Our school robotics club has entered a maze contest and needs a small wheeled mouse robot that finds its own way through the maze.
Pupils will program and run it themselves, and it must be in their hands a term before the contest.

1. One robot this year. No series is planned.
2. The maze has cells of 180 mm, passages 168 mm wide and walls 50 mm high. The robot must be able to turn round in a passage without touching them.
3. Floor joints may step by 1 mm, and the slope may change by 4 degrees.
4. At full speed it crosses a cell in 0.4 s. It must start at 1.5 m/s2 and stop within 5 mm of a cell's centre.
5. Without touching, it must detect walls to its left and right, and a wall ahead while it is still in the cell before.
6. Mass under 1 kg.
7. The on-board supply is 14.4 V nominal, to match our test bench. Plan on about 14 W and a ten-minute run.
8. Our 24 V adapter, with its 5.5 x 2.1 mm barrel plug, must recharge it in place within 16 hours. Worn batteries must be replaceable with hand tools.
9. Pupils write in BASIC on our 28-pin controller chip (pin pitch 2.54 mm, rows 7.62 mm apart). It must unplug. Start and stop must be within a finger's reach from above.
10. It must survive a hand pressing on top with 100 N, being set down on its nose with 100 N, and running into a wall at full speed, taken as 200 N.
11. Parts, stock and bought-in work: 400 euros at most. Club labour is free.
12. A small machine and electronics workshop will build it. There is no money for moulds or press tools, and one person assembles it with hand tools.

**Design reasoning**

**What the maze asks of the wheels**

I size everything for the full 1 kg. Starting at 1.5 m/s2 takes 1.5 N, or 0.75 N a tyre. With 54 mm tyres that is 0.75 x 27 mm = 0.020 N m a wheel. A 1 mm floor step is harder: the weight acts 7.3 mm behind the edge, so 9.8 N x 7.3 mm = 0.072 N m, or 0.036 a wheel. Both together need 0.056 N m. A 4 degree slope adds 9.8 N x sin 4° x 27 mm / 2 = 0.009, which makes 0.065. A cell in 0.4 s is 0.45 m/s.

Two wheels on one axle line, each with its own motor, spin the robot about its middle. Steering wheels would need a turning circle that a 168 mm passage doesn't have.

For the motors I weigh geared DC motors with encoders against steppers that drive the wheels directly. The DC pair is lighter, but it needs gears, encoders and a fast control loop, all paid for out of 400 euros. A stepper lets the robot count its way: a half step is 170 mm / 400 = 0.42 mm, and a cell is 424 of them. I choose NEMA 17 motors, 42 mm square and 32 mm long, with 0.147 N m holding torque. I count on half of that at speed, 0.07 N m against the 0.065 needed. The price is mass: the pair weighs 400 g.

Top speed is 190 rpm, or 0.54 m/s, which is 1267 half steps a second for each wheel. BASIC can't time that, so a small step generator on the driver board makes the pulses, and the pupils' controller only sends speeds and distances. The generator isn't in the model yet. Two bought chopper modules drive the windings at up to 0.68 A.

**A box made of its own boards**

The motors lie back to back with 1 mm between them. Bolted flat against 6 mm side plates they would make a box 77 mm wide. I sink each 4.5 mm into its plate, which leaves a 1.5 mm web under the flange and a 68 mm box. Over the wheels it is 90 mm.

A separate housing would be one more thing to buy, so three circuit boards close the box: the controller board is the deck, the driver board the rear wall, and a connector board the front wall. All are 1.6 mm FR4, screwed into the edges of the side plates. That decides the plate: an M3 thread in the middle of 6 mm leaves 1.5 mm of metal on each side, and in 3 mm it would leave none. The plates are 6061, milled, then drilled and tapped along the edges in a jig. The base is 2 mm 5052 sheet, laser-cut.

The wheels are turned from 6061 bar. Each has a blind bore that seats on the shaft's end, which sets 1.15 mm of air over the motor screws' heads. The tyres are slices of rubber tube, glued on. A mould for tyres makes no sense for one robot.

**Staying level on a floor that isn't**

The robot rests on its tyres and a fixed acetal skid 54 mm ahead of the axle. A second fixed skid behind would lift the tyres in a dip: with the nose on a 4 degree rise, the floor comes up 52 x tan 4° = 3.6 mm at the tail skid. So the tail skid is sprung. It hangs 0.3 mm over the floor, and for the slope alone it must rise 3.3 mm. A 1 mm step at the same joint asks for more: the tyres meet the step 7.3 mm before its edge, so the floor behind comes up another 1 - 7.3 x tan 4° = 0.5 mm. That makes 3.8 mm, and the skid can rise 4.

The base plate's tail is milled to a 4 degree ramp underneath for the same reason. At 3 mm over the floor it would clear the slope alone by less than a tenth of a millimetre, and strike where a step joins it: the floor then comes up 42.5 x tan 4° + 0.5 = 3.5 mm where the ramp begins. So the plate stands at 3.7 mm, which leaves 0.3 mm under the motors. A 1 mm step would meet a 1 mm dome on the fixed skid right at its rim, so both skids have domes 2 mm high.

The spring must still hold the nose down when the robot starts. Its preload is 0.18 N/mm x 8.5 mm = 1.5 N, and at 52 mm that resists 0.08 N m. Starting 1 kg at 1.5 m/s2, with the centre of mass over the axle and 35 mm up, asks 0.053 N m. On a 4 degree rise it asks 0.076, so the spring's force must be measured before it goes in.

Both skids are turned from rod. The tail skid's guide is printed in PA12, since one small stepped housing doesn't justify a tool.

**Where the sensors can see**

Infrared range sensors at 5 V read from 40 to 300 mm. On the box's sides, their lenses would stand 47.5 mm from the middle and 36.5 mm from the wall, too close to read. I put the two side sensors upright and back to back in the nose. Their lenses are then 15 mm from the middle and 69 mm from the walls.

The front sensor sits above them with its lenses at 45 mm, under the 50 mm walls. It looks 4 degrees down. A level beam at 46 mm would pass over any wall more than 57 mm beyond a 4 degree crest, where the floor has fallen 4 mm. Tilted, the beam runs along the slope there, at about 46 mm or lower. If the nose lifts until the tail skid touches, the beam's middle rises 1.5 mm at the wall of the next cell, to 47.5 mm beyond a crest. On a level floor it meets that wall 45 - 14 = 31 mm up.

Four tapered washers, printed in PA12, give the tilt, one before and one behind each of the sensor's ears. They are square, so that the sensor's side keeps the front ones from turning with their screws.

A printed PA12 fin clamps the side sensors to a narrow board, which also carries the front one. The fin runs on between their plugs to 72 mm ahead of the axle, 3.3 mm beyond them, so it meets a wall first.

**Power and wiring**

Two 7.2 V NiMH packs of 300 mAh in series give 14.4 V. One stands ahead of the motors and one behind, which balances the robot. Each is strapped into a bent 1 mm aluminium bracket. At 1 A, 0.3 Ah lasts 18 minutes on paper. The adapter charges through 220 ohm and a diode: (24 - 0.7 - 17) / 220 = 29 mA, or about 14.5 hours with losses. That resistor still has to be drawn.

The motor leads run over the motors and back along the side plates, out through a notch in the rear wall's top and round to plugs on its outside. The deck's four sockets open over its rear edge, so its four leads are plugged in after the deck is on. No lead crosses a moving joint.

**Building and opening it**

The skids and battery brackets go on the base first. Each motor is screwed to its side plate, and the plates are screwed to the base from below. The front wall follows with its sensors already on it, then the driver board and the motor plugs. The front wall has three screws, with a flush stud at its fourth corner. The wheels go on next; their set screws lean 15 degrees, so a straight key passes over the rim. Packs and deck come last. To change a pack, the club pulls the deck's plugs, undoes four screws and opens a strap. Walls and sensors stay on.

**Check against the brief**

- One robot: met. No piece that we make needs a mould or press tool. One person can assemble it with hand tools.
- Turning in the passage: met. The fin's point sweeps 144 mm, and about 148 with the leads beside it, in 168. It must turn within 10 mm of the passage's middle.
- 1 mm steps and 4 degrees: to be tested. By calculation the robot passes both at one joint, but with little to spare: the tail skid rises 4 mm where 3.8 are needed, and the base stands at 3.7 mm where the floor comes up 3.5.
- Speed: met by calculation, 0.54 m/s against 0.45. Start: met by calculation on a 4 degree slope, 0.07 N m against 0.029. A 1 mm step there takes 0.065, too near an assumed torque: the motor's own must be measured.
- Stopping within 5 mm: to be tested. It depends on tyre slip, and nothing measures the wheels.
- Side walls: met, at 69 mm, as long as the robot keeps within 29 mm of the passage's middle. Wall ahead: met on a level floor, at 201 mm from the centre of the cell before. Just before a 4 degree crest: to be tested. With the nose lifted and a 1 mm step down, the beam's middle is at 48.5 mm and its upper edge passes over the 50 mm walls. If that spoils the reading, the sensor must sit lower. Just before a 4 degree rise: to be tested. The beam then meets the wall only 45 - 14 - 15 = 16 mm up, and a test must show that the floor doesn't disturb it. At its own cell's centre the front lens is only 21 mm from the wall, below its range, so the last 19 mm are driven on counted steps.
- Mass: met on an estimate of 800 g.
- Supply: met, 14.4 V and about 14 W. Ten minutes: met on paper at 18.
- Charging: to be tested. On paper it takes 14.5 of the 16 hours, but over 17 if the adapter gives 1 V less. The resistor must suit the adapter's measured voltage. Battery change: met, though the deck must come off.
- Controller and keys: met. The chip is socketed, and both keys are on the deck.
- 100 N on top: to be tested. A flat hand meets the large capacitor first, which lies on a chip. The board and shafts hold by calculation. Over the 56 mm between the plates, with 60 mm of board sharing the load, 1400 N mm / 25.6 mm3 = 55 MPa in the FR4, which bears about 340. Each motor shaft takes 50 N at 10 mm, about 41 MPa, and steel yields above 200.
- 100 N on the nose: to be tested. 2250 N mm / 45 mm3 = 50 MPa averaged over the base, but more near the side plates, which alone hold it. The peak there must be worked out against the sheet's yield, 193 MPa.
- 200 N into a wall: to be tested. The blow passes through the side sensors' cases into their board, which sees about 115 MPa, and on into the front wall, whose stress is still to be calculated.
- 400 euros: not costed. Boards that serve as walls, motors without encoders and printed small parts serve it. The parts list must be priced before ordering.
- A term before the contest: not shown. Delivery and building times must be set against that date.

design.py (build123d, millimetres) builds the pieces and their assembly, and ends with product, the parts list, where each made piece names the folder of its shop programs. Its other words: bodies: what moves as one, the first standing still; joins: how the copies of a body hold; joints: a tree, each at 0 in the pose drawn; stops: copies that meet at the end of a range; rolls: how it runs on the floor; springs: their two ends; cables: drawn only; order: each copy with the way it comes from, and how far; show: about six seconds of the product at work; along: threaded on before the wire is fixed; yearly: how many are made in a year; spec: the ratings, loads, sizes and flows of such a product; drives: what moves each axis. Part 1 of 2:

FILE: design.py
"""Two-wheel stepper micromouse. x runs along the axle toward the left wheel, the nose points to -y."""
import math

from build123d import *


# Chassis
WIDTH = 68
CLEARANCE = 3.7  # under the base plate, for a step and a change of slope at one joint
BASE_T = 2
NOSE_Y, NOSE_W = 65, 28
TAIL_Y, TAIL_W = 58, 44  # the tail guards the driver board
RAMP = 4  # its underside rises by the largest change of slope in a maze's floor
SIDE_L, SIDE_H, SIDE_T = 85, 52.5, 6
SIDE_WEB = 1.5  # left under the motor's flange
POCKET_PLAY, POCKET_R = 0.3, 3.5  # round the motor
PILOT_BORE = 22.1  # NEMA 17 centring boss
BOARD_T = 1.6
WALL_SCREW_Z = (10, 52.5)
DECK_SCREW_Y = 33.5
SPOT_D, SPOT_DEEP, SPOT_Z = 2, 0.5, 55.5  # a flat-bottomed spot hole in the side plate's face under each deck screw
BASE_SCREW_X, BASE_SCREW_Y = 30.5, 28
EDGE_TAP, EDGE_DRILL = 5.2, 6  # depths of the M3 holes in the side plates' edges
FOOT_TAP, FOOT_DRILL = 6.8, 7.6  # depths of the M2.5 holes in their lower edges
M3, M3_CORE, M3_CLEAR, M3_CLOSE = 3, 2.5, 3.4, 3.2
M25, M25_CORE, M25_CLEAR, M25_SINK = 2.5, 2.05, 2.7, 5.6
M2, M2_CORE, M2_CLEAR, M2_SINK = 2, 1.6, 2.4, 4.5
LEAD_IN = 0.3
FLOOR_Z = CLEARANCE + BASE_T
DECK_Z = FLOOR_Z + SIDE_H
WALL_Y = SIDE_L / 2
FACE_Y = WALL_Y + BOARD_T
EDGE_X = (WIDTH - SIDE_T) / 2

# Wheels
TYRE_D, TYRE_W = 54, 7.5  # as it runs: it is glued on without stretch
TYRE_BORE, GLUE_LINE = 50, 0.05
RIM_D, DISH_D = TYRE_BORE - 2 * GLUE_LINE, 47
LIP_D, LIP_W = 52, 0.8  # the tyre stops on it
WEB_T = 2
HUB_D = 12
BORE = 5  # H7, for the NEMA 17 shaft
BORE_DRILL, REAM_SHORT, VENT_D = 4.8, 0.5, 2  # the bore is blind, and its floor seats on the shaft's end
SET_Z, SET_L, SET_TIP, SET_TILT = 4.6, 6, 2.3, 15  # the set screw leans, so that its key passes over the rim
WHEEL_GAP = 2.8  # 1.15 over the motor screws' heads
WHEEL_W = TYRE_W + LIP_W
WHEEL_X = WIDTH / 2 + WHEEL_GAP
AXLE_Z = TYRE_D / 2

# Front skid, on which it rests
SKID_Y = 54
SKID_D, SKID_H, SKID_DOME = 8, 3.2, 2
SKID_SEAT, SKID_PLAY, SKID_SHANK = 4, 0.06, 4.2
SHIM_D, SHIM_T = 8, 0.5  # under the base it lowers the skid, on top it is a spare
GROOVE_D, GROOVE_W, CLIP_D, CLIP_T = 3.2, 0.7, 7, 0.6  # DIN 6799 E-clip
GROOVE_Z = BASE_T + SHIM_T

# Tail skid
# Its spring holds it on its stop with 1.5 N, which keeps the nose down at 2 m/s2. At a step or a change of slope it gives way, and the tyres keep their grip.
TAIL_SKID_Y, TAIL_SKID_H, TAIL_SKID_TRAVEL = 52, 8.5, 4
ROCK = 0.3  # over a level floor, so that the front beam stays under the walls' top
SPRING_D, SPRING_WIRE, SPRING_COILS, SPRING_FREE, SPRING_FITTED = 6, 0.4, 8, 19.5, 11
GUIDE_D, GUIDE_ROOF, GUIDE_PLAY = 11, 3, 0.3
GUIDE_SCREW_X, GUIDE_FOOT_W, GUIDE_FOOT_T = 8.5, 6, 2.6
SPRING_Z = ROCK + TAIL_SKID_H
GUIDE_H = SPRING_Z + SPRING_FITTED + GUIDE_ROOF - FLOOR_Z
TAIL_GROOVE_Z = SPRING_FITTED + GUIDE_ROOF + CLIP_T - GROOVE_W
TAIL_SHANK = TAIL_GROOVE_Z + SKID_SHANK - GROOVE_Z

# Stepper motor, NEMA 17
MOTOR_S, MOTOR_L, MOTOR_CORNER = 42, 32, 4
MOTOR_PITCH, MOTOR_TAP = 31, 4.5
PILOT_D, PILOT_H = 22, 2
FRONT_CAP, STACK = 8, 15
SHAFT_D, SHAFT_OUT, SHAFT_FLAT, FLAT_L, SHAFT_CHAMFER = 4.98, 11.3, 2, 8, 0.5
ROTOR_D, ROTOR_TEETH, TOOTH_H, TOOTH_W = 22, 50, 0.6, 0.8
CUP_L, CUP_GAP, MAGNET_D, MAGNET_L = 6.5, 1, 18, 3
AIR_GAP, POLES, POLE_W, SHOE_T, SHOE_W, YOKE_R = 0.15, 8, 4, 1.8, 8.2, 17.5
COIL_T, COIL_L, COIL_ROOM_D, COIL_ROOM_L = 2.6, 3.8, 37, 4
BEARING_D, BEARING_W, RACE_D, BEARING_BOSS = 16, 5, 8.5, 19
FRONT_SEAT, REAR_SEAT, WAVE_T = 0.5, -30.5, 0.5
TIE_L, TIE_SINK = 24, 2.6
MOTOR_X = WIDTH / 2 - SIDE_WEB
BORE_L = MOTOR_X + SHAFT_OUT - WHEEL_X
REAR_CAP = MOTOR_L - FRONT_CAP - STACK
ROTOR_Z = -FRONT_CAP - STACK / 2
OUTLET_Z, OUTLET_W, OUTLET_T, OUTLET_PROUD = -27, 8.5, 3, 0.4

# Batteries, their brackets and straps
CELL_D, CELL_PITCH, PACK_H = 15, 14.5, 35
BRACKET_T, BRACKET_R, BRACKET_Y = 1, 1, 22.8
BRACKET_W, BRACKET_FOOT, BRACKET_NECK = 55, 17.7, 6
BRACKET_SCREW_X, BRACKET_SCREW_Y = 24.5, 37
CHEEK_L, CHEEK_H, CHEEK_PLAY = 11, 16, 0.3  # two cheeks keep the pack in the middle
PAD_X, PAD_W, PAD_D, PAD_T = 13.5, 14, 13, 2
STRAP_W, STRAP_T, STRAP_SLOT_W, STRAP_SLOT_L = 10, 1, 11, 4
PACK_W = CELL_D + 2 * CELL_PITCH
PACK_Y = BRACKET_Y + BRACKET_T + CELL_D / 2
PACK_LIFT = BRACKET_T + PAD_T
PACK_Z = FLOOR_Z + PACK_LIFT
BRACKET_H = PACK_LIFT + PACK_H
CHEEK_X = PACK_W / 2 + CHEEK_PLAY
BACK_W = 2 * (CHEEK_X - BRACKET_R)

# Range sensors, Sharp GP2D120
SENSOR_L, SENSOR_W, SENSOR_BACK = 29.5, 13, 7.2
HOOD_W, HOOD_TOP, OPTIC_W, SENSOR_TOP = 8.4, 11.5, 7.2, 13.5
EAR_PITCH, EAR_D, EAR_T = 37, 7.5, 1.5
EMITTER_X, EMITTER_L, EMITTER_D = 10.2, 8.3, 5.6
DETECTOR_X, DETECTOR_L, WINDOW_W, LENS_SINK = -6.2, 16.3, 5, 1.5
TAB_W, TAB_Y, TAB_Z, TAB_T = 10.1, 12.4, 2.1, 1.2
FRONT_SENSOR_Z, SIDE_SENSOR_Z = 46, 24
FRONT_TILT = RAMP  # down, so that beyond a crest the front beam runs along the slope
TILT_W, TILT_T = 7, 1  # the square tapered washers before and behind its ears, and their thickness in the middle
EAR_STACK = 2 * TILT_T + EAR_T / math.cos(math.radians(FRONT_TILT))

# The fin between the side sensors clamps them to their board
FIN_T, FIN_H, FIN_SHORT, FIN_PLAY = 3, 26, 0.3, 0.15
FIN_FLANGE_T, FIN_LIP_T, FIN_LIP_L = 1.5, 1.2, 2
FIN_SCREW_Z, FIN_SCREW_L = 9, 18
GUARD_Y, GUARD_ROOT, GUARD_TIP = 72, 11, 5  # its point meets a wall before the plugs and their leads do
FIN_NUT_D, FIN_NUT_H, FIN_NUT_SPIGOT, FIN_NUT_HOLE = 4.35, 1.5, 2.8, 3

# Walls and sensor board. Their y is the height above the floor.
WALL_FOOT, WALL_TOP, WALL_EAR = 6.2, 56.2, 58
NOTCH_W, NOTCH_Z = 52, 49.5  # cable way in the rear wall
MAST_W, MAST_TOP, ARM_H = 26, 65, 8
STAND_OFF, SPACER_D = 2.5, 6
BOARD_R = 1
MAST_Y = FACE_Y + STAND_OFF

# Connectors, JST PH
PH_PITCH, PH_END, PH_T, PH_L, PH_WALL, PH_DEEP, PH_BACK, PLUG_OUT = 2, 1.9, 4.8, 6, 0.6, 4.8, 0.6, 1.5
PH_SIDE_L, PH_HEEL = 7.6, 1.35  # side-entry board socket PH-K: its length, and how far it reaches behind its pins
GRIP = 0.04  # plugs and pins are drawn this much into what grips them
RIB_SUNK = 0.3  # the rib that keys a plug lies this far down in its slot
PH_FOOT_W, PH_FOOT_L, PH_FOOT_T = 0.5, 4, 0.25  # surface-mount leads
WIRE_D, CRIMP_W, BUNDLED, BEND_R = 1, 1.5, 1.1, 3.1
LEADS_Z = 53.8  # battery and sensor leads lie under the deck, over the motors' leads
LINK_SLACK = 5  # the drive link loops out this far, so that its upper plug can be drawn from its socket

# Parts on the boards
GRID, DIP_ROWS, TAIL = 2.54, 7.62, 2.5
DIP_SOCKET_W, DIP_SOCKET_H, DIP_W, DIP_H, DIP_LIFT, LEG_W, LEG_NECK, LEG_T = 10, 4, 6.6, 3.4, 0.8, 1.4, 0.5, 0.3
LAMP_D, LAMP_FLANGE, LAMP_H = 5, 5.8, 8.6
CRYSTAL_L, CRYSTAL_W, CRYSTAL_H, CRYSTAL_PITCH = 10.2, 4.2, 3.8, 4.88
AXIAL_L, AXIAL_D = 4.2, 1.9
TOROID_D, TOROID_HOLE, TOROID_W, TURNS, MAGNET_WIRE = 12.5, 7, 5.4, 18, 0.8
CAN_D, CAN_H = 6.3, 11
BULK_D, BULK_L = 13, 21
KEY_W, KEY_L, KEY_H, KEY_CAP_W, KEY_CAP_L, KEY_CAP_H, KEY_TRAVEL = 10, 16, 7, 8.6, 11, 1.6, 0.5
SWITCH_L, SWITCH_W, SWITCH_H, SWITCH_PITCH, SWITCH_TRAVEL = 12.7, 6.9, 10.5, 4.7, 3
LEVER_L, LEVER_W, LEVER_H = 4, 3.5, 6.5
SOUNDER_D, SOUNDER_H = 12, 6.5
TO220_W, TO220_T, TO220_LIFT, TO220_BODY, TO220_H, TO220_TAB, TO220_HOLE_Z, TO220_BACK = 10, 4.5, 0.3, 8.7, 15.2, 1.3, 12.3, 3
SINK_W, SINK_H, SINK_D, SINK_T, SINK_RIB = 13, 16.5, 6, 1.2, 5
DRIVER_L, DRIVER_W, DRIVER_ROWS, DRIVER_PIN_TOP, DRIVER_CHIP, DRIVER_SINK, DRIVER_SINK_H = 8 * GRID, 6 * GRID, 5 * GRID, 5, 5, 9, 5  # 16-pin carrier
HEADER_PIN, HEADER_OUT = 0.64, 6

# Charge socket, for a 5.5 x 2.1 barrel plug
DC_SOCKET_PIN = 2.0  # centre pin
DC_SOCKET_MOUTH = 6.4  # opening for the plug
DC_SOCKET_WIDE = 9  # body width
DC_SOCKET_HIGH = 11  # height of the front block
DC_SOCKET_BLOCK = 3.5  # length of the front block
DC_SOCKET_LEN = 14.5  # body length
DC_SOCKET_FRONT = 13.7  # from the origin to the front face
DC_SOCKET_AXIS = 6.5  # the plug's axis above the board
DC_SOCKET_DEEP = 9.5  # depth that the plug enters
DC_SOCKET_SLEEVE = 6  # from the origin forward to the sleeve's terminal
DC_SOCKET_SIDE = [4.7, 3]  # the switch's terminal: sideways, forward
DC_SOCKET_TAB = [2.4, 0.4, 3.5]  # terminals: width, thickness, length below the board


def row(count, pitch, y=0):
    return [((k - (count - 1) / 2) * pitch, y) for k in range(count)]


def dip(count, rows=DIP_ROWS):
    return row(count // 2, GRID, -rows / 2) + row(count // 2, GRID, rows / 2)[::-1]


# For each kind of part: its holes' diameter, and its pins from number 1 on
PINS = {
    **{f"dip{n}": (0.8, dip(n)) for n in (8, 14, 28)},
    **{f"ph{n}": (0.8, row(n, PH_PITCH)) for n in (2, 5, 6, 8)},
    **{f"header{n}": (1, row(n, GRID)) for n in (3, 4)},
    **{f"wires{n}": (0.8, row(n, GRID)) for n in (3, 5)},
    "nut": (FIN_NUT_HOLE, [(0, 0)]),
    "lamp": (0.9, row(2, GRID)),
    "crystal": (0.8, row(2, CRYSTAL_PITCH)),
    "axial": (0.8, row(2, DIP_ROWS)),
    "toroid": (1.1, row(2, TOROID_W)),
    "can": (0.8, row(2, GRID)),
    "bulk": (0.9, [(-BULK_L / 2 - 1.2, y) for y, _ in row(2, 2 * GRID)]),
    "key": (1, [(0, y) for y, _ in row(2, 3 * GRID)]),
    "switch": (1.4, row(3, SWITCH_PITCH)),
    "jack": (2.6, [(0, 0), (0, -DC_SOCKET_SLEEVE), (DC_SOCKET_SIDE[0], -DC_SOCKET_SIDE[1])]),
    "sounder": (0.8, row(2, DIP_ROWS)),
    "to220": (1.6, row(3, GRID)),
    "driver": (1, [(y, -x) for x, y in dip(16, DRIVER_ROWS)]),
}

# Reference: kind, x, y, angle, side (1 on top, -1 underneath)
LAMP_Y, KEY_X, BUFFER_AT, REGULATOR_AT = -40, 26.5, (4, 25), (21, 28.5)
SOCKET_Y = 38.7  # the deck's four sockets open over its rear edge, and are plugged from outside
SINK_Y, SINK_GAP = REGULATOR_AT[1] + TO220_BACK, 1  # the heat sink's face, and the air between its ribs and the socket behind it
DECK_PARTS = {
    "U1": ("dip28", 4.6, -20.5, 0, 1),
    "U2": ("dip14", *BUFFER_AT, 0, 1),
    "U3": ("dip8", -5.5, -8, 0, 1),
    "U4": ("to220", *REGULATOR_AT, 0, 1),
    "Y1": ("crystal", 14.3, -32, 90, 1),
    **{f"D{k + 1}": ("lamp", x, LAMP_Y, 90, 1) for k, x in enumerate((-23, 7.8, 26.3))},
    "D4": ("axial", -20, -28.5, 0, 1),
    **{f"R{k + 1}": ("axial", x - 21.5, -19, 90, 1) for k, (x, _) in enumerate(row(4, GRID))},
    "R9": ("axial", 21.5, -35, 90, 1),
    "L1": ("toroid", -23.8, -1, 0, 1),
    "C1": ("bulk", *BUFFER_AT, 0, 1),
    "C2": ("can", -16.8, -5, 90, 1),
    "SW1": ("switch", -16, 25, 0, 1),
    "SW2": ("key", KEY_X, -0.5, 0, 1),
    "SW3": ("key", KEY_X, 16.5, 0, 1),
    "BZ1": ("sounder", 11, -7.5, 0, 1),
    "J5": ("jack", -20, 14, -90, 1),
    "J6": ("header4", 14, 8, 0, 1),
    "J1": ("ph2", -13.5, SOCKET_Y, 0, 1),  # front battery
    "J2": ("ph2", -21, SOCKET_Y, 0, 1),  # rear battery
    "J3": ("ph5", 17, SINK_Y + SINK_D + SINK_GAP + PH_HEEL, 0, 1),  # sensor link
    "J4": ("ph8", 0, SOCKET_Y, 0, 1),  # drive link
}
RISERS = {f"J{k + 2}": ("header3", x, 15, 90, 1) for k, x in enumerate((10.6, -10.6))}
WALL_SOCKET = ("ph5", 24.3, 34, -90, -1)  # surface-mounted beside the front battery, which lifts out past it
FIN_NUTS = {f"J{k + 5}": ("nut", 0, SIDE_SENSOR_Z + z, 0, -1) for k, z in enumerate((-FIN_SCREW_Z, FIN_SCREW_Z))}
MAST_PARTS = {"J1": ("wires3", 9, 54.5, 0, 1), **RISERS, "J4": ("wires5", 0, 7.9, 0, 1), **FIN_NUTS}
DRIVER_X, DRIVER_Z, LINK_Z, MOTOR_SOCKET_X, MOTOR_SOCKET_Z = 13.5, 23, 40, 26.3, 20.6
REAR_PARTS = {
    "A1": ("driver", -DRIVER_X, DRIVER_Z, 0, 1),
    "A2": ("driver", DRIVER_X, DRIVER_Z, 180, 1),
    "J1": ("ph8", 0, LINK_Z, 0, 1),
    "J2": ("ph6", -MOTOR_SOCKET_X, MOTOR_SOCKET_Z, 90, 1),
    "J3": ("ph6", MOTOR_SOCKET_X, MOTOR_SOCKET_Z, -90, 1),
    "C1": ("can", -DRIVER_X, LINK_Z, 90, 1),
    "C2": ("can", DRIVER_X, LINK_Z, 90, 1),
}
DECK_HOLES = [(x, y) for x in (-EDGE_X, EDGE_X) for y in (-DECK_SCREW_Y, DECK_SCREW_Y)]
WALL_HOLES = [(x, z) for x in (-EDGE_X, EDGE_X) for z in WALL_SCREW_Z]
EAR_HOLES = row(2, EAR_PITCH, FRONT_SENSOR_Z)
FIN_HOLES = [(0, -FIN_SCREW_Z), (0, FIN_SCREW_Z)]
BASE_HOLES = [(x, y) for x in (-BASE_SCREW_X, BASE_SCREW_X) for y in (-BASE_SCREW_Y, BASE_SCREW_Y)]
BRACKET_HOLES = [(x, y) for y in (-BRACKET_SCREW_Y, BRACKET_SCREW_Y) for x in (-BRACKET_SCREW_X, BRACKET_SCREW_X)]
FOOT_HOLES = row(2, 2 * BRACKET_SCREW_X, BRACKET_SCREW_Y - BRACKET_Y)
GUIDE_HOLES = row(2, 2 * GUIDE_SCREW_X, TAIL_SKID_Y)
MOTOR_HOLES = [(x, y) for x in (-MOTOR_PITCH / 2, MOTOR_PITCH / 2) for y in (-MOTOR_PITCH / 2, MOTOR_PITCH / 2)]
ON_FACE = (Align.CENTER, Align.CENTER, Align.MIN)
UNDER_FACE = (Align.CENTER, Align.CENTER, Align.MAX)


def seat(part):
    """Where a part stands on its board."""
    _, x, y, angle, side = part
    return Location((x, y, BOARD_T if side > 0 else 0), (0, 0, angle)) * Rotation(0, 0 if side > 0 else 180, 0)


def pin_places(part):
    return [tuple((seat(part) * Pos(*pin)).position)[:2] for pin in PINS[part[0]][1]]


def symmetric(half):
    """An outline from its +x half."""
    return half + [(-x, y) for x, y in reversed(half)]


BASE_OUTLINE = symmetric([(NOSE_W / 2, -NOSE_Y), (WIDTH / 2, -FACE_Y), (WIDTH / 2, FACE_Y), (TAIL_W / 2, TAIL_Y)])
DECK_OUTLINE = symmetric([(WIDTH / 2, -FACE_Y), (WIDTH / 2, FACE_Y)])
FRONT_OUTLINE = symmetric([(WIDTH / 2, WALL_FOOT), (WIDTH / 2, WALL_EAR), (WIDTH / 2 - SIDE_T, WALL_EAR), (WIDTH / 2 - SIDE_T, WALL_TOP)])
REAR_OUTLINE = symmetric([(WIDTH / 2, WALL_FOOT), (WIDTH / 2, WALL_EAR), (NOTCH_W / 2, WALL_EAR), (NOTCH_W / 2, NOTCH_Z)])
ARM_X = (EAR_PITCH + ARM_H) / 2
MAST_OUTLINE = symmetric([(MAST_W / 2, WALL_FOOT), (MAST_W / 2, FRONT_SENSOR_Z - ARM_H / 2), (ARM_X, FRONT_SENSOR_Z - ARM_H / 2),
                          (ARM_X, FRONT_SENSOR_Z + ARM_H / 2), (MAST_W / 2, FRONT_SENSOR_Z + ARM_H / 2), (MAST_W / 2, MAST_TOP)])

# The side plate lies with its outer face on z = 0 and the motor's axis at its origin; y is up.
SIDE_FOOT, SIDE_TOP = FLOOR_Z - AXLE_Z, DECK_Z - AXLE_Z
SIDE_M3 = [((s * WALL_Y, z - AXLE_Z, -SIDE_T / 2), (-s, 0, 0)) for s in (-1, 1) for z in WALL_SCREW_Z]
SIDE_M3 += [((s * DECK_SCREW_Y, SIDE_TOP, -SIDE_T / 2), (0, -1, 0)) for s in (-1, 1)]
SIDE_M25 = [((s * BASE_SCREW_Y, SIDE_FOOT, BASE_SCREW_X - WIDTH / 2), (0, 1, 0)) for s in (-1, 1)]
SIDE_SPOTS = row(2, 2 * DECK_SCREW_Y, SPOT_Z - AXLE_Z)
POCKET_HALF = MOTOR_S / 2 + POCKET_PLAY

# The set screw's axis in the wheel, from the middle of its tip, whose edge bites the shaft's flat
SET_AXIS = Location((0, SHAFT_FLAT + SET_TIP / 2 * math.sin(math.radians(SET_TILT)), SET_Z), (SET_TILT - 90, 0, 0))


# ---------------------------------------------------------------- made pieces

def make_base_plate():
    with BuildPart() as plate:
        with BuildSketch() as outline:
            Polygon(*BASE_OUTLINE, align=None)
            fillet(outline.vertices(), BOARD_R)
        extrude(amount=BASE_T)
        with Locations(*[Location((x, y, 0), (180, 0, 0)) for x, y in BASE_HOLES]):
            CounterSinkHole(M25_CLEAR / 2, M25_SINK / 2, counter_sink_angle=90)
        with Locations(Location((0, WALL_Y, 0), (RAMP, 0, 0))):
            Box(WIDTH, TAIL_Y, BASE_T, align=(Align.CENTER, Align.MIN, Align.MAX), mode=Mode.SUBTRACT)
        with Locations(*BRACKET_HOLES, *GUIDE_HOLES):
            Hole(M2 / 2)
        with Locations((0, -SKID_Y)):
            Hole(SKID_SEAT / 2)
        with Locations((0, TAIL_SKID_Y)):
            Hole(SKID_D / 2 + GUIDE_PLAY)
    return plate.part


def make_side_plate():
    with BuildPart() as plate:
        with Locations((0, (SIDE_FOOT + SIDE_TOP) / 2)):
            Box(SIDE_L, SIDE_H, SIDE_T, align=UNDER_FACE)
        with BuildSketch(Plane.XY.offset(-SIDE_T)):  # the motor's pocket, open toward the base
            with Locations((0, -POCKET_R)):
                RectangleRounded(2 * POCKET_HALF, 2 * (POCKET_HALF + POCKET_R), POCKET_R)
        extrude(amount=SIDE_T - SIDE_WEB, mode=Mode.SUBTRACT)
        Hole(PILOT_BORE / 2)
        chamfer(plate.edges().filter_by(GeomType.CIRCLE).filter_by(lambda e: e.radius > POCKET_R + 1).sort_by(Axis.Z)[0], LEAD_IN)
        with Locations(*MOTOR_HOLES):
            Hole(M3_CLEAR / 2)
        with Locations(*SIDE_SPOTS):
            Hole(SPOT_D / 2, SPOT_DEEP)
        for holes, thread, core, tapped, drilled in ((SIDE_M3, M3, M3_CORE, EDGE_TAP, EDGE_DRILL), (SIDE_M25, M25, M25_CORE, FOOT_TAP, FOOT_DRILL)):
            with Locations(*[Plane(at, z_dir=way) for at, way in holes]):
                Cylinder(thread / 2, tapped, align=ON_FACE, mode=Mode.SUBTRACT)
                Cylinder(core / 2, drilled, align=ON_FACE, mode=Mode.SUBTRACT)
    return plate.part


def make_wheel():
    with BuildPart() as wheel:
        with BuildSketch(Plane.XZ):
            Polygon((BORE / 2 + LEAD_IN, 0), (RIM_D / 2 - LEAD_IN, 0), (RIM_D / 2, LEAD_IN), (RIM_D / 2, TYRE_W), (LIP_D / 2, TYRE_W), (LIP_D / 2, WHEEL_W),
                    (DISH_D / 2, WHEEL_W), (DISH_D / 2, WEB_T), (HUB_D / 2, WEB_T), (HUB_D / 2, WHEEL_W), (0, WHEEL_W),
                    (0, BORE_L - REAM_SHORT), (BORE / 2, BORE_L - REAM_SHORT), (BORE / 2, LEAD_IN), align=None)
        revolve(axis=Axis.Z)
        Cylinder(BORE_DRILL / 2, BORE_L, align=ON_FACE, mode=Mode.SUBTRACT)
        Hole(VENT_D / 2)
        with Locations(SET_AXIS * Pos(0, 0, -SHAFT_FLAT)):  # the set screw's thread
            Cylinder(M3 / 2, HUB_D, align=ON_FACE, mode=Mode.SUBTRACT)
    return wheel.part


def make_tyre():
    with BuildPart() as tyre:
        Cylinder(TYRE_D / 2, TYRE_W, align=ON_FACE)
        Hole(TYRE_BORE / 2)
    return tyre.part


def domed_pin(head, length, groove_z):
    """The head's shoulder lies on z = 0, the shank points up."""
    shank = (SKID_SEAT - SKID_PLAY) / 2
    with BuildPart() as pin:
        with BuildSketch(Plane.XZ):
            with BuildLine():
                Polyline((0, -head), (0, length), (shank - LEAD_IN, length), (shank, length - LEAD_IN), (shank, 0), (SKID_D / 2, 0), (SKID_D / 2, SKID_DOME - head))
                TangentArc((0, -head), (SKID_D / 2, SKID_DOME - head), tangent=(1, 0))
            make_face()
        revolve(axis=Axis.Z)
        with Locations((0, 0, groove_z)):
            add(ring(SKID_D, GROOVE_D, GROOVE_W), mode=Mode.SUBTRACT)
    return pin.part


def make_skid():
    return domed_pin(SKID_H, SKID_SHANK, GROOVE_Z)


def make_tail_skid():
    return domed_pin(TAIL_SKID_H, TAIL_SHANK, TAIL_GROOVE_Z)


def make_skid_spring():
    return ring(SPRING_D, SPRING_D - 2 * SPRING_WIRE, SPRING_FITTED)


def make_skid_guide():
    """It stands on z = 0. The step in its bore is the skid's upper stop."""
    with BuildPart() as guide:
        with BuildSketch():
            SlotCenterToCenter(2 * GUIDE_SCREW_X, GUIDE_FOOT_W)
            with Locations(*row(2, 2 * GUIDE_SCREW_X)):
                Circle(M2_CLEAR / 2, mode=Mode.SUBTRACT)
        extrude(amount=GUIDE_FOOT_T)
        Cylinder(GUIDE_D / 2, GUIDE_H, align=ON_FACE)
        chamfer(guide.edges().group_by(Axis.Z)[-1], 1)
        Cylinder((SKID_D + GUIDE_PLAY) / 2, SPRING_Z + TAIL_SKID_TRAVEL - FLOOR_Z, align=ON_FACE, mode=Mode.SUBTRACT)
        Cylinder(SPRING_D / 2 + GUIDE_PLAY, GUIDE_H - GUIDE_ROOF, align=ON_FACE, mode=Mode.SUBTRACT)
        Hole((SKID_SEAT - SKID_PLAY + GUIDE_PLAY) / 2)
        chamfer(guide.faces().sort_by(Axis.Z)[0].inner_wires().sort_by(SortBy.LENGTH)[-1].edges(), LEAD_IN)
    return guide.part


def make_battery_bracket():
    """The upright's back lies on y = 0, the foot on z = 0."""
    outer = CHEEK_X + BRACKET_T
    with BuildPart() as bracket:
        with BuildSketch(Plane.YZ) as section:
            Polygon((0, 0), (BRACKET_FOOT, 0), (BRACKET_FOOT, BRACKET_T), (BRACKET_T, BRACKET_T), (BRACKET_T, BRACKET_H), (0, BRACKET_H), align=None)
            fillet(section.vertices().sort_by_distance((BRACKET_T, BRACKET_T, 0))[0], BRACKET_R)
            fillet(section.vertices().sort_by_distance((0, 0, 0))[0], BRACKET_R + BRACKET_T)
        extrude(amount=BACK_W / 2, both=True)
        with BuildSketch(Plane.XY.offset(BRACKET_H)):  # the cheeks
            RectangleRounded(2 * outer, 4 * CHEEK_L, BRACKET_R + BRACKET_T, align=(Align.CENTER, Align.MIN))
            with Locations((0, BRACKET_T)):
                RectangleRounded(2 * CHEEK_X, 2 * CHEEK_L, BRACKET_R, align=(Align.CENTER, Align.MIN), mode=Mode.SUBTRACT)
            Rectangle(BRACKET_W, CHEEK_L, align=(Align.CENTER, Align.MIN), mode=Mode.INTERSECT)
        extrude(amount=-CHEEK_H)
        with Locations((0, BRACKET_NECK)):
            Box(BRACKET_W, BRACKET_FOOT - BRACKET_NECK, BRACKET_T, align=(Align.CENTER, Align.MIN, Align.MIN))
        Box(STRAP_SLOT_W, STRAP_SLOT_L, PACK_LIFT, align=(Align.CENTER, Align.MIN, Align.MIN), mode=Mode.SUBTRACT)  # the strap's slot runs through the bend
        with Locations(*FOOT_HOLES):
            Hole(M2_CLEAR / 2)
    return bracket.part


def make_battery_pad():
    with BuildPart() as pad:
        with BuildSketch():
            RectangleRounded(PAD_W, PAD_D, PAD_T)
        extrude(amount=PAD_T)
    return pad.part


def make_sensor_fin():
    """The sensor board's face is z = 0, and y is up. The web ends short of the board, so that the flange squeezes the sensors."""
    lip_x, face = FIN_T / 2 + SENSOR_BACK + FIN_PLAY, SENSOR_W + FIN_FLANGE_T
    tip = GUARD_Y - MAST_Y - BOARD_T
    with BuildPart() as fin:
        with BuildSketch(Plane.XZ):
            Polygon(*symmetric([(FIN_T / 2, FIN_SHORT), (FIN_T / 2, SENSOR_W), (lip_x, SENSOR_W), (lip_x, SENSOR_W - FIN_LIP_L + LEAD_IN), (lip_x + LEAD_IN, SENSOR_W - FIN_LIP_L),
                                (lip_x + FIN_LIP_T, SENSOR_W - FIN_LIP_L), (lip_x + FIN_LIP_T, face)]), align=None)
        extrude(amount=FIN_H / 2, both=True)
        with Locations(*row(2, FIN_T + 2 * (TAB_Z - FIN_PLAY) + SENSOR_TOP)):  # the sensors' tabs lie in two notches, which set their height
            Box(SENSOR_TOP, TAB_W + 2 * FIN_PLAY, face, align=ON_FACE, mode=Mode.SUBTRACT)
        with BuildSketch(Plane.YZ) as guard:
            Polygon(*symmetric([(GUARD_ROOT / 2, face), (GUARD_TIP / 2, tip)]), align=None)
            fillet(guard.vertices().group_by(Axis.Y)[-1], 1)
        extrude(amount=FIN_T / 2, both=True)
        with Locations(*FIN_HOLES):
            Box(FIN_T, M2_CLEAR, SENSOR_W, align=ON_FACE, mode=Mode.SUBTRACT)
            with Locations((0, 0, face)):
                CounterSinkHole(M2_CLEAR / 2, M2_SINK / 2, counter_sink_angle=90)
    return fin.part


def make_tilt_washer():
    """One face lies on z = 0, the other leans with the front sensor."""
    rise = TILT_W / 2 * math.tan(math.radians(FRONT_TILT))
    with BuildPart() as washer:
        with BuildSketch(Plane.YZ):
            Polygon((-TILT_W / 2, 0), (TILT_W / 2, 0), (TILT_W / 2, TILT_T + rise), (-TILT_W / 2, TILT_T - rise), align=None)
        extrude(amount=TILT_W / 2, both=True)
        Hole(M3_CLOSE / 2)
    return washer.part


def board(outline, holes, parts):
    with BuildPart() as bare:
        with BuildSketch() as flat:
            Polygon(*outline, align=None)
            fillet(flat.vertices(), BOARD_R / 2)
            with Locations(*holes):
                Circle(M3_CLEAR / 2, mode=Mode.SUBTRACT)
            for part in parts.values():
                with Locations(*pin_places(part)):
                    Circle(PINS[part[0]][0] / 2, mode=Mode.SUBTRACT)
        extrude(amount=BOARD_T)
    return bare.part


def make_controller_board():
    return board(DECK_OUTLINE, DECK_HOLES, DECK_PARTS)


def make_front_wall():
    return board(FRONT_OUTLINE, WALL_HOLES + EAR_HOLES, RISERS)


def make_driver_board():
    return board(REAR_OUTLINE, WALL_HOLES, REAR_PARTS)


def make_sensor_board():
    return board(MAST_OUTLINE, EAR_HOLES, MAST_PARTS)


# ---------------------------------------------------------------- bought stepper motor: flange on z = 0, shaft to +z, leads to +y

def motor_block(top, length):
    with BuildPart() as block:
        with Locations((0, 0, top)):
            Box(MOTOR_S, MOTOR_S, length, align=UNDER_FACE)
        chamfer(block.edges().filter_by(Axis.Z), MOTOR_CORNER)
        with Locations(*MOTOR_HOLES):
            Hole(M3 / 2)
    return block.part


def ring(outside, bore, length):
    with BuildPart() as made:
        Cylinder(outside / 2, length, align=ON_FACE)
        Hole(bore / 2)
    return made.part


def make_motor_front_cap():
    with BuildPart() as cap:
        add(motor_block(0, FRONT_CAP))
        Cylinder(PILOT_D / 2, PILOT_H, align=ON_FACE)
        with Locations((0, 0, -FRONT_CAP)):
            add(ring(COIL_ROOM_D, BEARING_BOSS, COIL_ROOM_L), mode=Mode.SUBTRACT)
            Cylinder(BEARING_D / 2, FRONT_CAP + FRONT_SEAT, align=ON_FACE, mode=Mode.SUBTRACT)
        Hole(RACE_D / 2 + 1)
    return cap.part


def make_motor_rear_cap():
    top = -FRONT_CAP - STACK
    with BuildPart() as cap:
        add(motor_block(top, REAR_CAP))
        with Locations((0, 0, top - COIL_ROOM_L)):
            add(ring(COIL_ROOM_D, BEARING_BOSS, COIL_ROOM_L), mode=Mode.SUBTRACT)
        with Locations((0, 0, REAR_SEAT)):
            Cylinder(BEARING_D / 2, REAR_CAP, align=ON_FACE, mode=Mode.SUBTRACT)
        Hole(RACE_D / 2 + 1)
        with Locations(*[(x, y, -MOTOR_L) for x, y in MOTOR_HOLES]):
            Cylinder(M3, TIE_SINK, align=ON_FACE, mode=Mode.SUBTRACT)
        with Locations((0, MOTOR_S / 2, OUTLET_Z)):
            Box(OUTLET_W, 2 * OUTLET_T, OUTLET_T, mode=Mode.SUBTRACT)
    return cap.part


def make_motor_outlet():
    with BuildPart() as outlet:
        with Locations((0, MOTOR_S / 2 + OUTLET_PROUD, OUTLET_Z)):
            Box(OUTLET_W, OUTLET_T + OUTLET_PROUD, OUTLET_T, align=(Align.CENTER, Align.MAX, Align.CENTER))
    return outlet.part


def make_motor_stator():
    bore = ROTOR_D / 2 + AIR_GAP
    with BuildPart() as stator:
        add(motor_block(-FRONT_CAP, STACK))
        with BuildSketch(Plane.XY.offset(-FRONT_CAP)):  # the room between the poles
            RegularPolygon(YOKE_R, POLES, major_radius=False, rotation=180 / POLES)
            with PolarLocations(bore, POLES):
                Rectangle(2 * (YOKE_R - bore), POLE_W, mode=Mode.SUBTRACT)
                Rectangle(2 * SHOE_T, SHOE_W, mode=Mode.SUBTRACT)
            Circle(bore)
            for pole in range(POLES):
                with PolarLocations(bore, 5, (pole / POLES - 2 / ROTOR_TEETH) * 360, 5 * 360 / ROTOR_TEETH):
                    Rectangle(2 * TOOTH_H, TOOTH_W)
        extrude(amount=-STACK, mode=Mode.SUBTRACT)
    return stator.part


def make_motor_coils():
    with BuildPart() as coil:
        with BuildSketch(Plane.YZ.offset(ROTOR_D / 2 + AIR_GAP + SHOE_T)):
            with Locations((0, ROTOR_Z)):
                RectangleRounded(POLE_W + 2 * COIL_T, STACK + 2 * COIL_T, COIL_T)
                Rectangle(POLE_W, STACK, mode=Mode.SUBTRACT)
        extrude(amount=COIL_L)
    with BuildPart() as coils:
        with PolarLocations(0, POLES):
            add(coil.part)
    return coils.part


def make_motor_rotor():
    """The shaft with its two toothed cups, half a tooth apart."""
    with BuildPart() as rotor:
        for way, turn in ((1, 0), (-1, 180 / ROTOR_TEETH)):
            with BuildSketch(Plane.XY.offset(ROTOR_Z + way * CUP_GAP / 2)):
                Circle(ROTOR_D / 2)
                with PolarLocations(ROTOR_D / 2, ROTOR_TEETH, turn):
                    Rectangle(2 * TOOTH_H, TOOTH_W, mode=Mode.SUBTRACT)
            extrude(amount=way * CUP_L)
        with Locations((0, 0, ROTOR_Z)):
            Cylinder(MAGNET_D / 2, MAGNET_L, mode=Mode.SUBTRACT)
        with Locations((0, 0, REAR_SEAT)):
            Cylinder(SHAFT_D / 2, SHAFT_OUT - REAR_SEAT, align=ON_FACE)
        chamfer(rotor.edges().group_by(Axis.Z)[-1], SHAFT_CHAMFER)
        for low, high in ((REAR_SEAT + WAVE_T + BEARING_W, ROTOR_Z - MAGNET_L), (ROTOR_Z + MAGNET_L, FRONT_SEAT - BEARING_W)):  # shoulders for the bearings
            with Locations((0, 0, low)):
                Cylinder(SHAFT_D / 2 + 1, high - low, align=ON_FACE)
        with Locations((0, SHAFT_FLAT, SHAFT_OUT)):
            Box(SHAFT_D, SHAFT_D, FLAT_L, align=(Align.CENTER, Align.MIN, Align.MAX), mode=Mode.SUBTRACT)
    return rotor.part


def make_motor_magnet():
    return ring(MAGNET_D, SHAFT_D, MAGNET_L)


def make_motor_bearing_outer():
    return ring(BEARING_D, RACE_D + 0.1, BEARING_W)


def make_motor_bearing_inner():
    return ring(RACE_D, SHAFT_D, BEARING_W)


def make_motor_wave_washer():
    return ring(BEARING_D - 0.4, BEARING_D - 4, WAVE_T)


# ---------------------------------------------------------------- bought sensors: back on z = 0, looking to +z, connector toward +y

def sensor_case(ears):
    with BuildPart() as case:
        Box(SENSOR_L, SENSOR_W, SENSOR_BACK, align=ON_FACE)
        Box(SENSOR_L, HOOD_W, HOOD_TOP, align=ON_FACE)
        for x, length in ((EMITTER_X, EMITTER_L), (DETECTOR_X, DETECTOR_L)):
            with Locations((x, 0)):
                Box(length, OPTIC_W, SENSOR_TOP, align=ON_FACE)
        with BuildSketch(Plane.XY.offset(SENSOR_TOP)):
            with Locations((EMITTER_X, 0)):
                Circle(EMITTER_D / 2)
            with Locations((DETECTOR_X, 0)):
                Rectangle(DETECTOR_L - 2, WINDOW_W)
        extrude(amount=-LENS_SINK, mode=Mode.SUBTRACT)
        with Locations((0, 0, TAB_Z)):  # its board reaches out under the connector
            Box(TAB_W, TAB_Y, TAB_T, align=(Align.CENTER, Align.MIN, Align.MIN))
        if ears:
            with BuildSketch():
                SlotCenterToCenter(EAR_PITCH, EAR_D)
                with Locations(*row(2, EAR_PITCH)):
                    Circle(M3_CLOSE / 2, mode=Mode.SUBTRACT)
            extrude(amount=EAR_T)
    return case.part


def make_front_sensor():
    return sensor_case(True)


def make_side_sensor():  # sold with ears, which the maker snips off
    return sensor_case(False)


def make_sensor_lenses():
    with BuildPart() as lenses:
        with Locations((EMITTER_X, 0, SENSOR_TOP - LENS_SINK)):
            Cylinder(EMITTER_D / 2 - 0.6, LENS_SINK - 0.2, align=ON_FACE)
        fillet(lenses.edges().group_by(Axis.Z)[-1], LENS_SINK - 0.4)
        with Locations((DETECTOR_X, 0, SENSOR_TOP - LENS_SINK)):
            Box(DETECTOR_L - 2, WINDOW_W, LENS_SINK / 3, align=ON_FACE)
    return lenses.part


# ---------------------------------------------------------------- bought parts on the boards: the board's face is z = 0

def leads(kind, top=0.3):
    hole, pins = PINS[kind]
    with BuildPart() as wires:
        with Locations(*[(x, y, -TAIL) for x, y in pins]):
            Cylinder(hole / 2 - 0.1, TAIL + top, align=ON_FACE)
    return wires.part


def plug_body(ways, length, tight=0, sunk=0):
    """The keyed part of a JST PH plug, from its shoulder at z = 0 down."""
    with BuildPart() as body:
        Box(ways * PH_PITCH + PH_END - 2 * PH_WALL + tight, PH_T - 2 * PH_WALL + tight, length, align=UNDER_FACE)
        with Locations((0, PH_T / 2 - sunk)):
            Box((ways - 1) * PH_PITCH, PH_T / 2, length, align=(Align.CENTER, Align.MAX, Align.MAX))
    return body.part


LYING_MOUTH = Location((0, PH_SIDE_L - PH_HEEL, PH_T / 2), (-90, 0, 180))
SENSOR_MOUTH = Location((0, PH_L - PH_BACK, PH_T / 2), (-90, 0, 180))
UPRIGHT_MOUTH = Pos(0, 0, PH_L)


def make_socket(ways, mouth=LYING_MOUTH, length=PH_SIDE_L, soldered=True):
    with BuildPart() as socket:
        with Locations(mouth):
            Box(ways * PH_PITCH + PH_END, PH_T, length, align=UNDER_FACE)
            add(plug_body(ways, PH_DEEP), mode=Mode.SUBTRACT)
        if soldered:
            add(leads(f"ph{ways}", PH_WALL))
    return socket.part


def make_wall_socket():
    with BuildPart() as socket:
        add(make_socket(5, UPRIGHT_MOUTH, PH_L, soldered=False))
        with Locations(*row(5, PH_PITCH)):
            Box(PH_FOOT_W, PH_FOOT_L, PH_FOOT_T, align=(Align.CENTER, Align.MAX, Align.MIN))
    return socket.part


def make_plug(ways):
    with BuildPart() as plug:
        add(plug_body(ways, PH_DEEP, GRIP, RIB_SUNK))
        Box(ways * PH_PITCH + PH_END, PH_T - PH_WALL, PLUG_OUT, align=ON_FACE)
        with Locations(*[(x, 0, PLUG_OUT) for x, _ in row(ways, PH_PITCH)]):
            Box(CRIMP_W, PH_PITCH, PH_WALL, align=UNDER_FACE, mode=Mode.SUBTRACT)
    return plug.part


def make_chip_socket(count):
    with BuildPart() as socket:
        Box(count / 2 * GRID, DIP_SOCKET_W, DIP_SOCKET_H, align=ON_FACE)
        with Locations(*[(x, y, DIP_SOCKET_H) for x, y in dip(count)]):
            Box(LEG_NECK - GRIP, LEG_T - GRIP, DIP_SOCKET_H - 1, align=UNDER_FACE, mode=Mode.SUBTRACT)
        add(leads(f"dip{count}"))
    return socket.part


def make_chip(count):
    length = count / 2 * GRID - 0.6
    with BuildPart() as chip:
        with Locations((0, 0, DIP_SOCKET_H + DIP_LIFT)):
            Box(length, DIP_W, DIP_H, align=ON_FACE)
        chamfer(chip.edges().group_by(Axis.Z)[-1], LEAD_IN)
        with Locations((-length / 2, 0, DIP_SOCKET_H + DIP_LIFT + DIP_H)):  # the notch at pin 1
            Hole(1, 0.8)
    return chip.part


def make_chip_legs(count):
    shoulder = DIP_LIFT + DIP_H / 2
    with BuildPart() as legs:
        for x, y in dip(count):
            with Locations((x, y, DIP_SOCKET_H)):
                Box(LEG_NECK, LEG_T, DIP_SOCKET_H - 1, align=UNDER_FACE)
                Box(LEG_W, LEG_T, shoulder, align=ON_FACE)
            with Locations((x, math.copysign(DIP_W + DIP_ROWS, y) / 4, DIP_SOCKET_H + shoulder)):
                Box(LEG_W, (DIP_ROWS - DIP_W) / 2, LEG_T, align=UNDER_FACE)
    return legs.part


def make_lamp():
    with BuildPart() as lamp:
        Cylinder(LAMP_D / 2, LAMP_H, align=ON_FACE)
        fillet(lamp.edges().group_by(Axis.Z)[-1], LAMP_D / 2 - 0.1)
        Cylinder(LAMP_FLANGE / 2, 1, align=ON_FACE)
        add(leads("lamp"))
    return lamp.part


def make_crystal():
    with BuildPart() as crystal:
        with BuildSketch():
            SlotOverall(CRYSTAL_L, CRYSTAL_W)
        extrude(amount=CRYSTAL_H)
        fillet(crystal.edges().group_by(Axis.Z)[-1], 0.6)
        with BuildSketch():
            SlotOverall(CRYSTAL_L + 0.8, CRYSTAL_W + 0.8)
        extrude(amount=0.5)
        add(leads("crystal"))
    return crystal.part


def make_axial():
    """A resistor or a glass diode, lying."""
    with BuildPart() as axial:
        with Locations((0, 0, AXIAL_D / 2)):
            Cylinder(AXIAL_D / 2, AXIAL_L, rotation=(0, 90, 0))
            fillet(axial.edges().filter_by(GeomType.CIRCLE), 0.5)
            Cylinder(0.25, DIP_ROWS, rotation=(0, 90, 0))
        add(leads("axial", AXIAL_D / 2 + LEAD_IN))
    return axial.part


def make_toroid():
    """Its axis runs along x."""
    middle = Location((0, 0, TOROID_D / 2 + MAGNET_WIRE), (0, 90, 0))
    with BuildPart() as turn:
        with BuildSketch(Plane.XZ):
            with Locations(((TOROID_D + TOROID_HOLE) / 4, 0)):
                RectangleRounded((TOROID_D - TOROID_HOLE) / 2 + 2 * MAGNET_WIRE, TOROID_W + 2 * MAGNET_WIRE, 2 * MAGNET_WIRE)
        extrude(amount=MAGNET_WIRE / 2, both=True)
    with BuildPart() as toroid:
        with Locations(middle * Pos(0, 0, -TOROID_W / 2)):
            add(ring(TOROID_D, TOROID_HOLE, TOROID_W))
        with Locations(middle):
            with PolarLocations(0, TURNS):
                add(turn.part)
        add(leads("toroid", 2 * MAGNET_WIRE))
    return toroid.part


def can(diameter, length):
    """An electrolytic's can, with the groove that holds its bung."""
    with BuildPart() as body:
        Cylinder(diameter / 2, length, align=ON_FACE)
        fillet(body.edges().filter_by(GeomType.CIRCLE), diameter / 14)
        with Locations((0, 0, diameter / 5)):
            Torus(diameter / 2 + 0.4, 0.9, mode=Mode.SUBTRACT)
        with Locations((0, 0, length)):
            Hole(diameter / 3, 0.2)
    return body.part


def make_capacitor():
    with BuildPart() as capacitor:
        add(can(CAN_D, CAN_H))
        add(leads("can"))
    return capacitor.part


def make_bulk_capacitor():
    """It lies on the buffer chip, its leads bent down to the board."""
    axis = DIP_SOCKET_H + DIP_LIFT + DIP_H + BULK_D / 2
    with BuildPart() as capacitor:
        with Locations(Location((-BULK_L / 2, 0, axis), (0, 90, 0))):
            add(can(BULK_D, BULK_L))
        with Locations(*[Location((x, y, axis), (0, 90, 0)) for x, y in PINS["bulk"][1]]):
            Cylinder(0.3, 2, align=ON_FACE)
        add(leads("bulk", axis + 0.4))
    return capacitor.part


def make_key_body():
    with BuildPart() as body:
        Box(KEY_W, KEY_L, KEY_H, align=ON_FACE)
        with Locations((0, 0, KEY_H)):
            Box(KEY_CAP_W + 0.2, KEY_CAP_L + 0.2, 2 + KEY_TRAVEL, align=UNDER_FACE, mode=Mode.SUBTRACT)
        add(leads("key"))
    return body.part


def make_key_cap():
    with BuildPart() as cap:
        with Locations((0, 0, KEY_H - 2)):
            Box(KEY_CAP_W, KEY_CAP_L, KEY_CAP_H + 2, align=ON_FACE)
        fillet(cap.edges().group_by(Axis.Z)[-1], 0.5)
    return cap.part


def make_switch_body():
    with BuildPart() as body:
        Box(SWITCH_L, SWITCH_W, SWITCH_H - 1, align=ON_FACE)
        add(leads("switch"))
    return body.part


def make_switch_cover():
    with BuildPart() as cover:
        with Locations((0, 0, SWITCH_H)):
            Box(SWITCH_L, SWITCH_W, 1, align=UNDER_FACE)
            Box(LEVER_L + SWITCH_TRAVEL, LEVER_W + 0.2, 1, align=UNDER_FACE, mode=Mode.SUBTRACT)
    return cover.part


def make_switch_lever():
    with BuildPart() as lever:
        with Locations((SWITCH_TRAVEL / 2, 0, SWITCH_H - 0.95)):
            Box(LEVER_L, LEVER_W, LEVER_H + 0.95, align=ON_FACE)
        chamfer(lever.edges().group_by(Axis.Z)[-1], LEAD_IN)
    return lever.part


def make_dc_socket_body():
    back = DC_SOCKET_LEN - DC_SOCKET_FRONT
    with BuildPart() as body:
        with Locations((0, DC_SOCKET_BLOCK / 2 - DC_SOCKET_FRONT, DC_SOCKET_HIGH / 2)):
            Box(DC_SOCKET_WIDE, DC_SOCKET_BLOCK, DC_SOCKET_HIGH)
        with Locations((0, back, DC_SOCKET_AXIS / 2)):
            Box(DC_SOCKET_WIDE, DC_SOCKET_LEN - 1, DC_SOCKET_AXIS, align=(Align.CENTER, Align.MAX, Align.CENTER))
        with Locations(Location((0, back, DC_SOCKET_AXIS), (90, 0, 0))):
            Cylinder(0.9 * (DC_SOCKET_HIGH - DC_SOCKET_AXIS), DC_SOCKET_LEN - 1, align=(Align.CENTER, Align.CENTER, Align.MIN))  # round back
        with Locations(Location((0, -DC_SOCKET_FRONT, DC_SOCKET_AXIS), (90, 0, 0))):
            Cylinder(DC_SOCKET_MOUTH / 2, DC_SOCKET_DEEP, align=(Align.CENTER, Align.CENTER, Align.MAX), mode=Mode.SUBTRACT)
        side, ahead = DC_SOCKET_SIDE
        with Locations((side, -ahead, 0)):
            Box(2 * DC_SOCKET_TAB[1], DC_SOCKET_TAB[0], 2 * DC_SOCKET_TAB[2], mode=Mode.SUBTRACT)  # room for the switch's terminal
    return body.part


def make_dc_socket_metal():
    wide, thick, long = DC_SOCKET_TAB
    side, ahead = DC_SOCKET_SIDE
    with BuildPart() as metal:
        with Locations(Location((0, DC_SOCKET_DEEP - DC_SOCKET_FRONT, DC_SOCKET_AXIS), (90, 0, 0))):
            Cylinder(DC_SOCKET_PIN / 2, DC_SOCKET_DEEP - 1, align=(Align.CENTER, Align.CENTER, Align.MIN))
            fillet(metal.edges().group_by(Axis.Y)[0], 0.3 * DC_SOCKET_PIN)
        with Locations((0, 0, -long / 2), (0, -DC_SOCKET_SLEEVE, -long / 2)):
            Box(wide, thick, long)
        with Locations((side, -ahead, 0)):
            Box(thick, wide, 2 * long)
    return metal.part


def make_sounder():
    with BuildPart() as sounder:
        Cylinder(SOUNDER_D / 2, SOUNDER_H, align=ON_FACE)
        fillet(sounder.edges().group_by(Axis.Z)[-1], 0.5)
        with Locations((0, 0, SOUNDER_H)):
            Hole(1, 2)
        add(leads("sounder"))
    return sounder.part


def make_regulator():
    """TO-220, upright, its tab toward +y."""
    with BuildPart() as body:
        with Locations((0, TO220_BACK - TO220_TAB, TO220_LIFT)):
            Box(TO220_W, TO220_T - TO220_TAB, TO220_BODY, align=(Align.CENTER, Align.MAX, Align.MIN))
        add(leads("to220", TO220_LIFT + LEAD_IN))
    return body.part


def make_regulator_tab():
    with BuildPart() as tab:
        with Locations((0, TO220_BACK, TO220_LIFT)):
            Box(TO220_W, TO220_TAB, TO220_H - TO220_LIFT, align=(Align.CENTER, Align.MAX, Align.MIN))
        with Locations(Plane((0, 0, TO220_HOLE_Z), z_dir=(0, 1, 0))):
            Hole(M3_CLEAR / 2)
    return tab.part


def make_heat_sink():
    """A channel with a tapped TO-220 face on y = 0."""
    with BuildPart() as sink:
        with BuildSketch():
            Rectangle(SINK_W, SINK_D, align=(Align.CENTER, Align.MIN))
            with Locations(*row(2, (SINK_W + SINK_RIB) / 2 - SINK_T, SINK_T)):
                Rectangle((SINK_W - SINK_RIB) / 2 - SINK_T, SINK_D, align=(Align.CENTER, Align.MIN), mode=Mode.SUBTRACT)
        extrude(amount=SINK_H)
        with Locations(Plane((0, 0, TO220_HOLE_Z), z_dir=(0, 1, 0))):
            Hole(M3 / 2)
    return sink.part

def make_driver():
    """The carrier's own board, with its chip and its current trimmer."""
    with BuildPart() as driver:
        with Locations((0, 0, STAND_OFF)):
            Box(DRIVER_W, DRIVER_L, BOARD_T, align=ON_FACE)
        with Locations((0, 0, STAND_OFF + BOARD_T)):
            Box(DRIVER_CHIP, DRIVER_CHIP, 1, align=ON_FACE)
        with Locations((0, -DRIVER_L / 2 + GRID, STAND_OFF + BOARD_T)):
            Cylinder(1.5, 1.2, align=ON_FACE)
        add(leads("driver", DRIVER_PIN_TOP), mode=Mode.SUBTRACT)
    return driver.part


def make_driver_pins():
    with BuildPart() as pins:
        with Locations(*row(2, DRIVER_ROWS)):
            Box(GRID, DRIVER_L, STAND_OFF, align=ON_FACE)
        add(leads("driver", DRIVER_PIN_TOP))
    return pins.part


def make_driver_sink():
    with BuildPart() as sink:
        with Locations((0, 0, STAND_OFF + BOARD_T + 1)):
            Box(DRIVER_SINK, DRIVER_SINK, DRIVER_SINK_H, align=ON_FACE)
            with Locations(*[(x, 0, SINK_T) for x, _ in row(4, 2)]):
                Box(1, DRIVER_SINK, DRIVER_SINK_H, align=ON_FACE, mode=Mode.SUBTRACT)
    return sink.part


def make_header_bar(count):
    with BuildPart() as bar:
        Box(count * GRID, GRID, STAND_OFF, align=ON_FACE)
        with Locations(*row(count, GRID)):
            Box(HEADER_PIN - GRIP, HEADER_PIN - GRIP, 3 * STAND_OFF, mode=Mode.SUBTRACT)
    return bar.part


def make_header_pins(count, out):
    with BuildPart() as pins:
        with Locations(*[(x, y, -TAIL) for x, y in row(count, GRID)]):
            Box(HEADER_PIN, HEADER_PIN, TAIL + STAND_OFF + out, align=ON_FACE)
    return pins.part


# ---------------------------------------------------------------- bought batteries, straps and fasteners

def make_battery():
    """Three sticks of two 1/3 AA cells in a shrunk sleeve, with a PTC strap as one of their links."""
    with BuildPart() as pack:
        with BuildSketch():
            with Locations(*row(3, CELL_PITCH)):
                Circle(CELL_D / 2)
            Rectangle(2 * CELL_PITCH, CELL_D - 4)
        extrude(amount=PACK_H)
    return pack.part


def make_strap():
    """In its bracket's coordinates: through the slot, under the pack and over its top, where the lap is opened. It stays in the bracket."""
    deep = BRACKET_T + CELL_D
    with BuildPart() as strap:
        with BuildSketch(Plane.YZ):
            with Locations((deep / 2, PACK_LIFT + PACK_H / 2)):
                RectangleRounded(deep + 2 * STRAP_T, PACK_H + 2 * STRAP_T, STRAP_T)
                Rectangle(deep, PACK_H, mode=Mode.SUBTRACT)
            with Locations((deep / 2, BRACKET_H + STRAP_T)):
                Rectangle(deep, STRAP_T, align=(Align.CENTER, Align.MIN))
        extrude(amount=STRAP_W / 2, both=True)
    return strap.part


def make_pan_screw(d, length):
    head, high = {M3: (5.6, 2.4), M2: (4, 1.6)}[d]
    with BuildPart() as screw:
        Cylinder(head / 2, high, align=ON_FACE)
        fillet(screw.edges().group_by(Axis.Z)[-1], 0.6 * high)
        with Locations((0, 0, high)):
            with PolarLocations(0, 2, 45, 180):
                Box(d, d / 4, 0.6 * high, align=UNDER_FACE, mode=Mode.SUBTRACT)
        Cylinder(d / 2, length, align=UNDER_FACE)
    return screw.part


def make_button_screw(length):
    head, high, key = 5.7, 1.65, 2
    with BuildPart() as screw:
        Cylinder(head / 2, high, align=ON_FACE)
        fillet(screw.edges().group_by(Axis.Z)[-1], high - 0.25)
        Cylinder(M3 / 2, length, align=UNDER_FACE)
        with BuildSketch(Plane.XY.offset(high)):
            RegularPolygon(key / 2, 6, major_radius=False)
        extrude(amount=-1.1, mode=Mode.SUBTRACT)
    return screw.part


def make_countersunk_screw(d, length):
    head, key, deep = {M25: (M25_SINK, 1.5, 1.1), M2: (M2_SINK, 1.3, 0.9)}[d]
    with BuildPart() as screw:
        Cone(d / 2, head / 2, (head - d) / 2, align=UNDER_FACE)
        Cylinder(d / 2, length, align=UNDER_FACE)
        with BuildSketch():
            RegularPolygon(key / 2, 6, major_radius=False)
        extrude(amount=-deep, mode=Mode.SUBTRACT)
    return screw.part


def make_set_screw(length):
    with BuildPart() as screw:
        Cylinder(M3 / 2, length, align=UNDER_FACE)
        chamfer(screw.edges().group_by(Axis.Z)[0], (M3 - SET_TIP) / 2)
        with BuildSketch():
            RegularPolygon(0.75, 6, major_radius=False)
        extrude(amount=-2, mode=Mode.SUBTRACT)
    return screw.part


def make_nut():
    with BuildPart() as nut:
        with BuildSketch():
            RegularPolygon(5.5 / 2, 6, major_radius=False)
            Circle(M3 / 2, mode=Mode.SUBTRACT)
        extrude(amount=2.4)
    return nut.part


def make_fin_nut():
    with BuildPart() as nut:
        Cylinder(FIN_NUT_D / 2, FIN_NUT_H, align=ON_FACE)
        Cylinder(FIN_NUT_SPIGOT / 2, BOARD_T - 0.2, align=UNDER_FACE)
        Hole(M2 / 2)
    return nut.part


def make_spacer():
    return ring(SPACER_D, M3_CLOSE, STAND_OFF)


def make_shim():
    return ring(SHIM_D, SKID_SEAT + 0.1, SHIM_T)


def make_clip():
    with BuildPart() as clip:
        add(ring(CLIP_D, GROOVE_D, CLIP_T))
        Box(0.85 * GROOVE_D, CLIP_D, CLIP_T, align=(Align.CENTER, Align.MIN, Align.MIN), mode=Mode.SUBTRACT)
    return clip.part


# ---------------------------------------------------------------- places

SIDES = [Plane((0, 0, AXLE_Z), x_dir=(0, s, 0), z_dir=(s, 0, 0)).location for s in (1, -1)]  # left, right: z outward along the axle
ENDS = [Rotation(0, 0, 180), Location()]  # front, rear
SKID = Pos(0, -SKID_Y, CLEARANCE - SHIM_T)
TAIL_SKID = Pos(0, TAIL_SKID_Y, SPRING_Z)
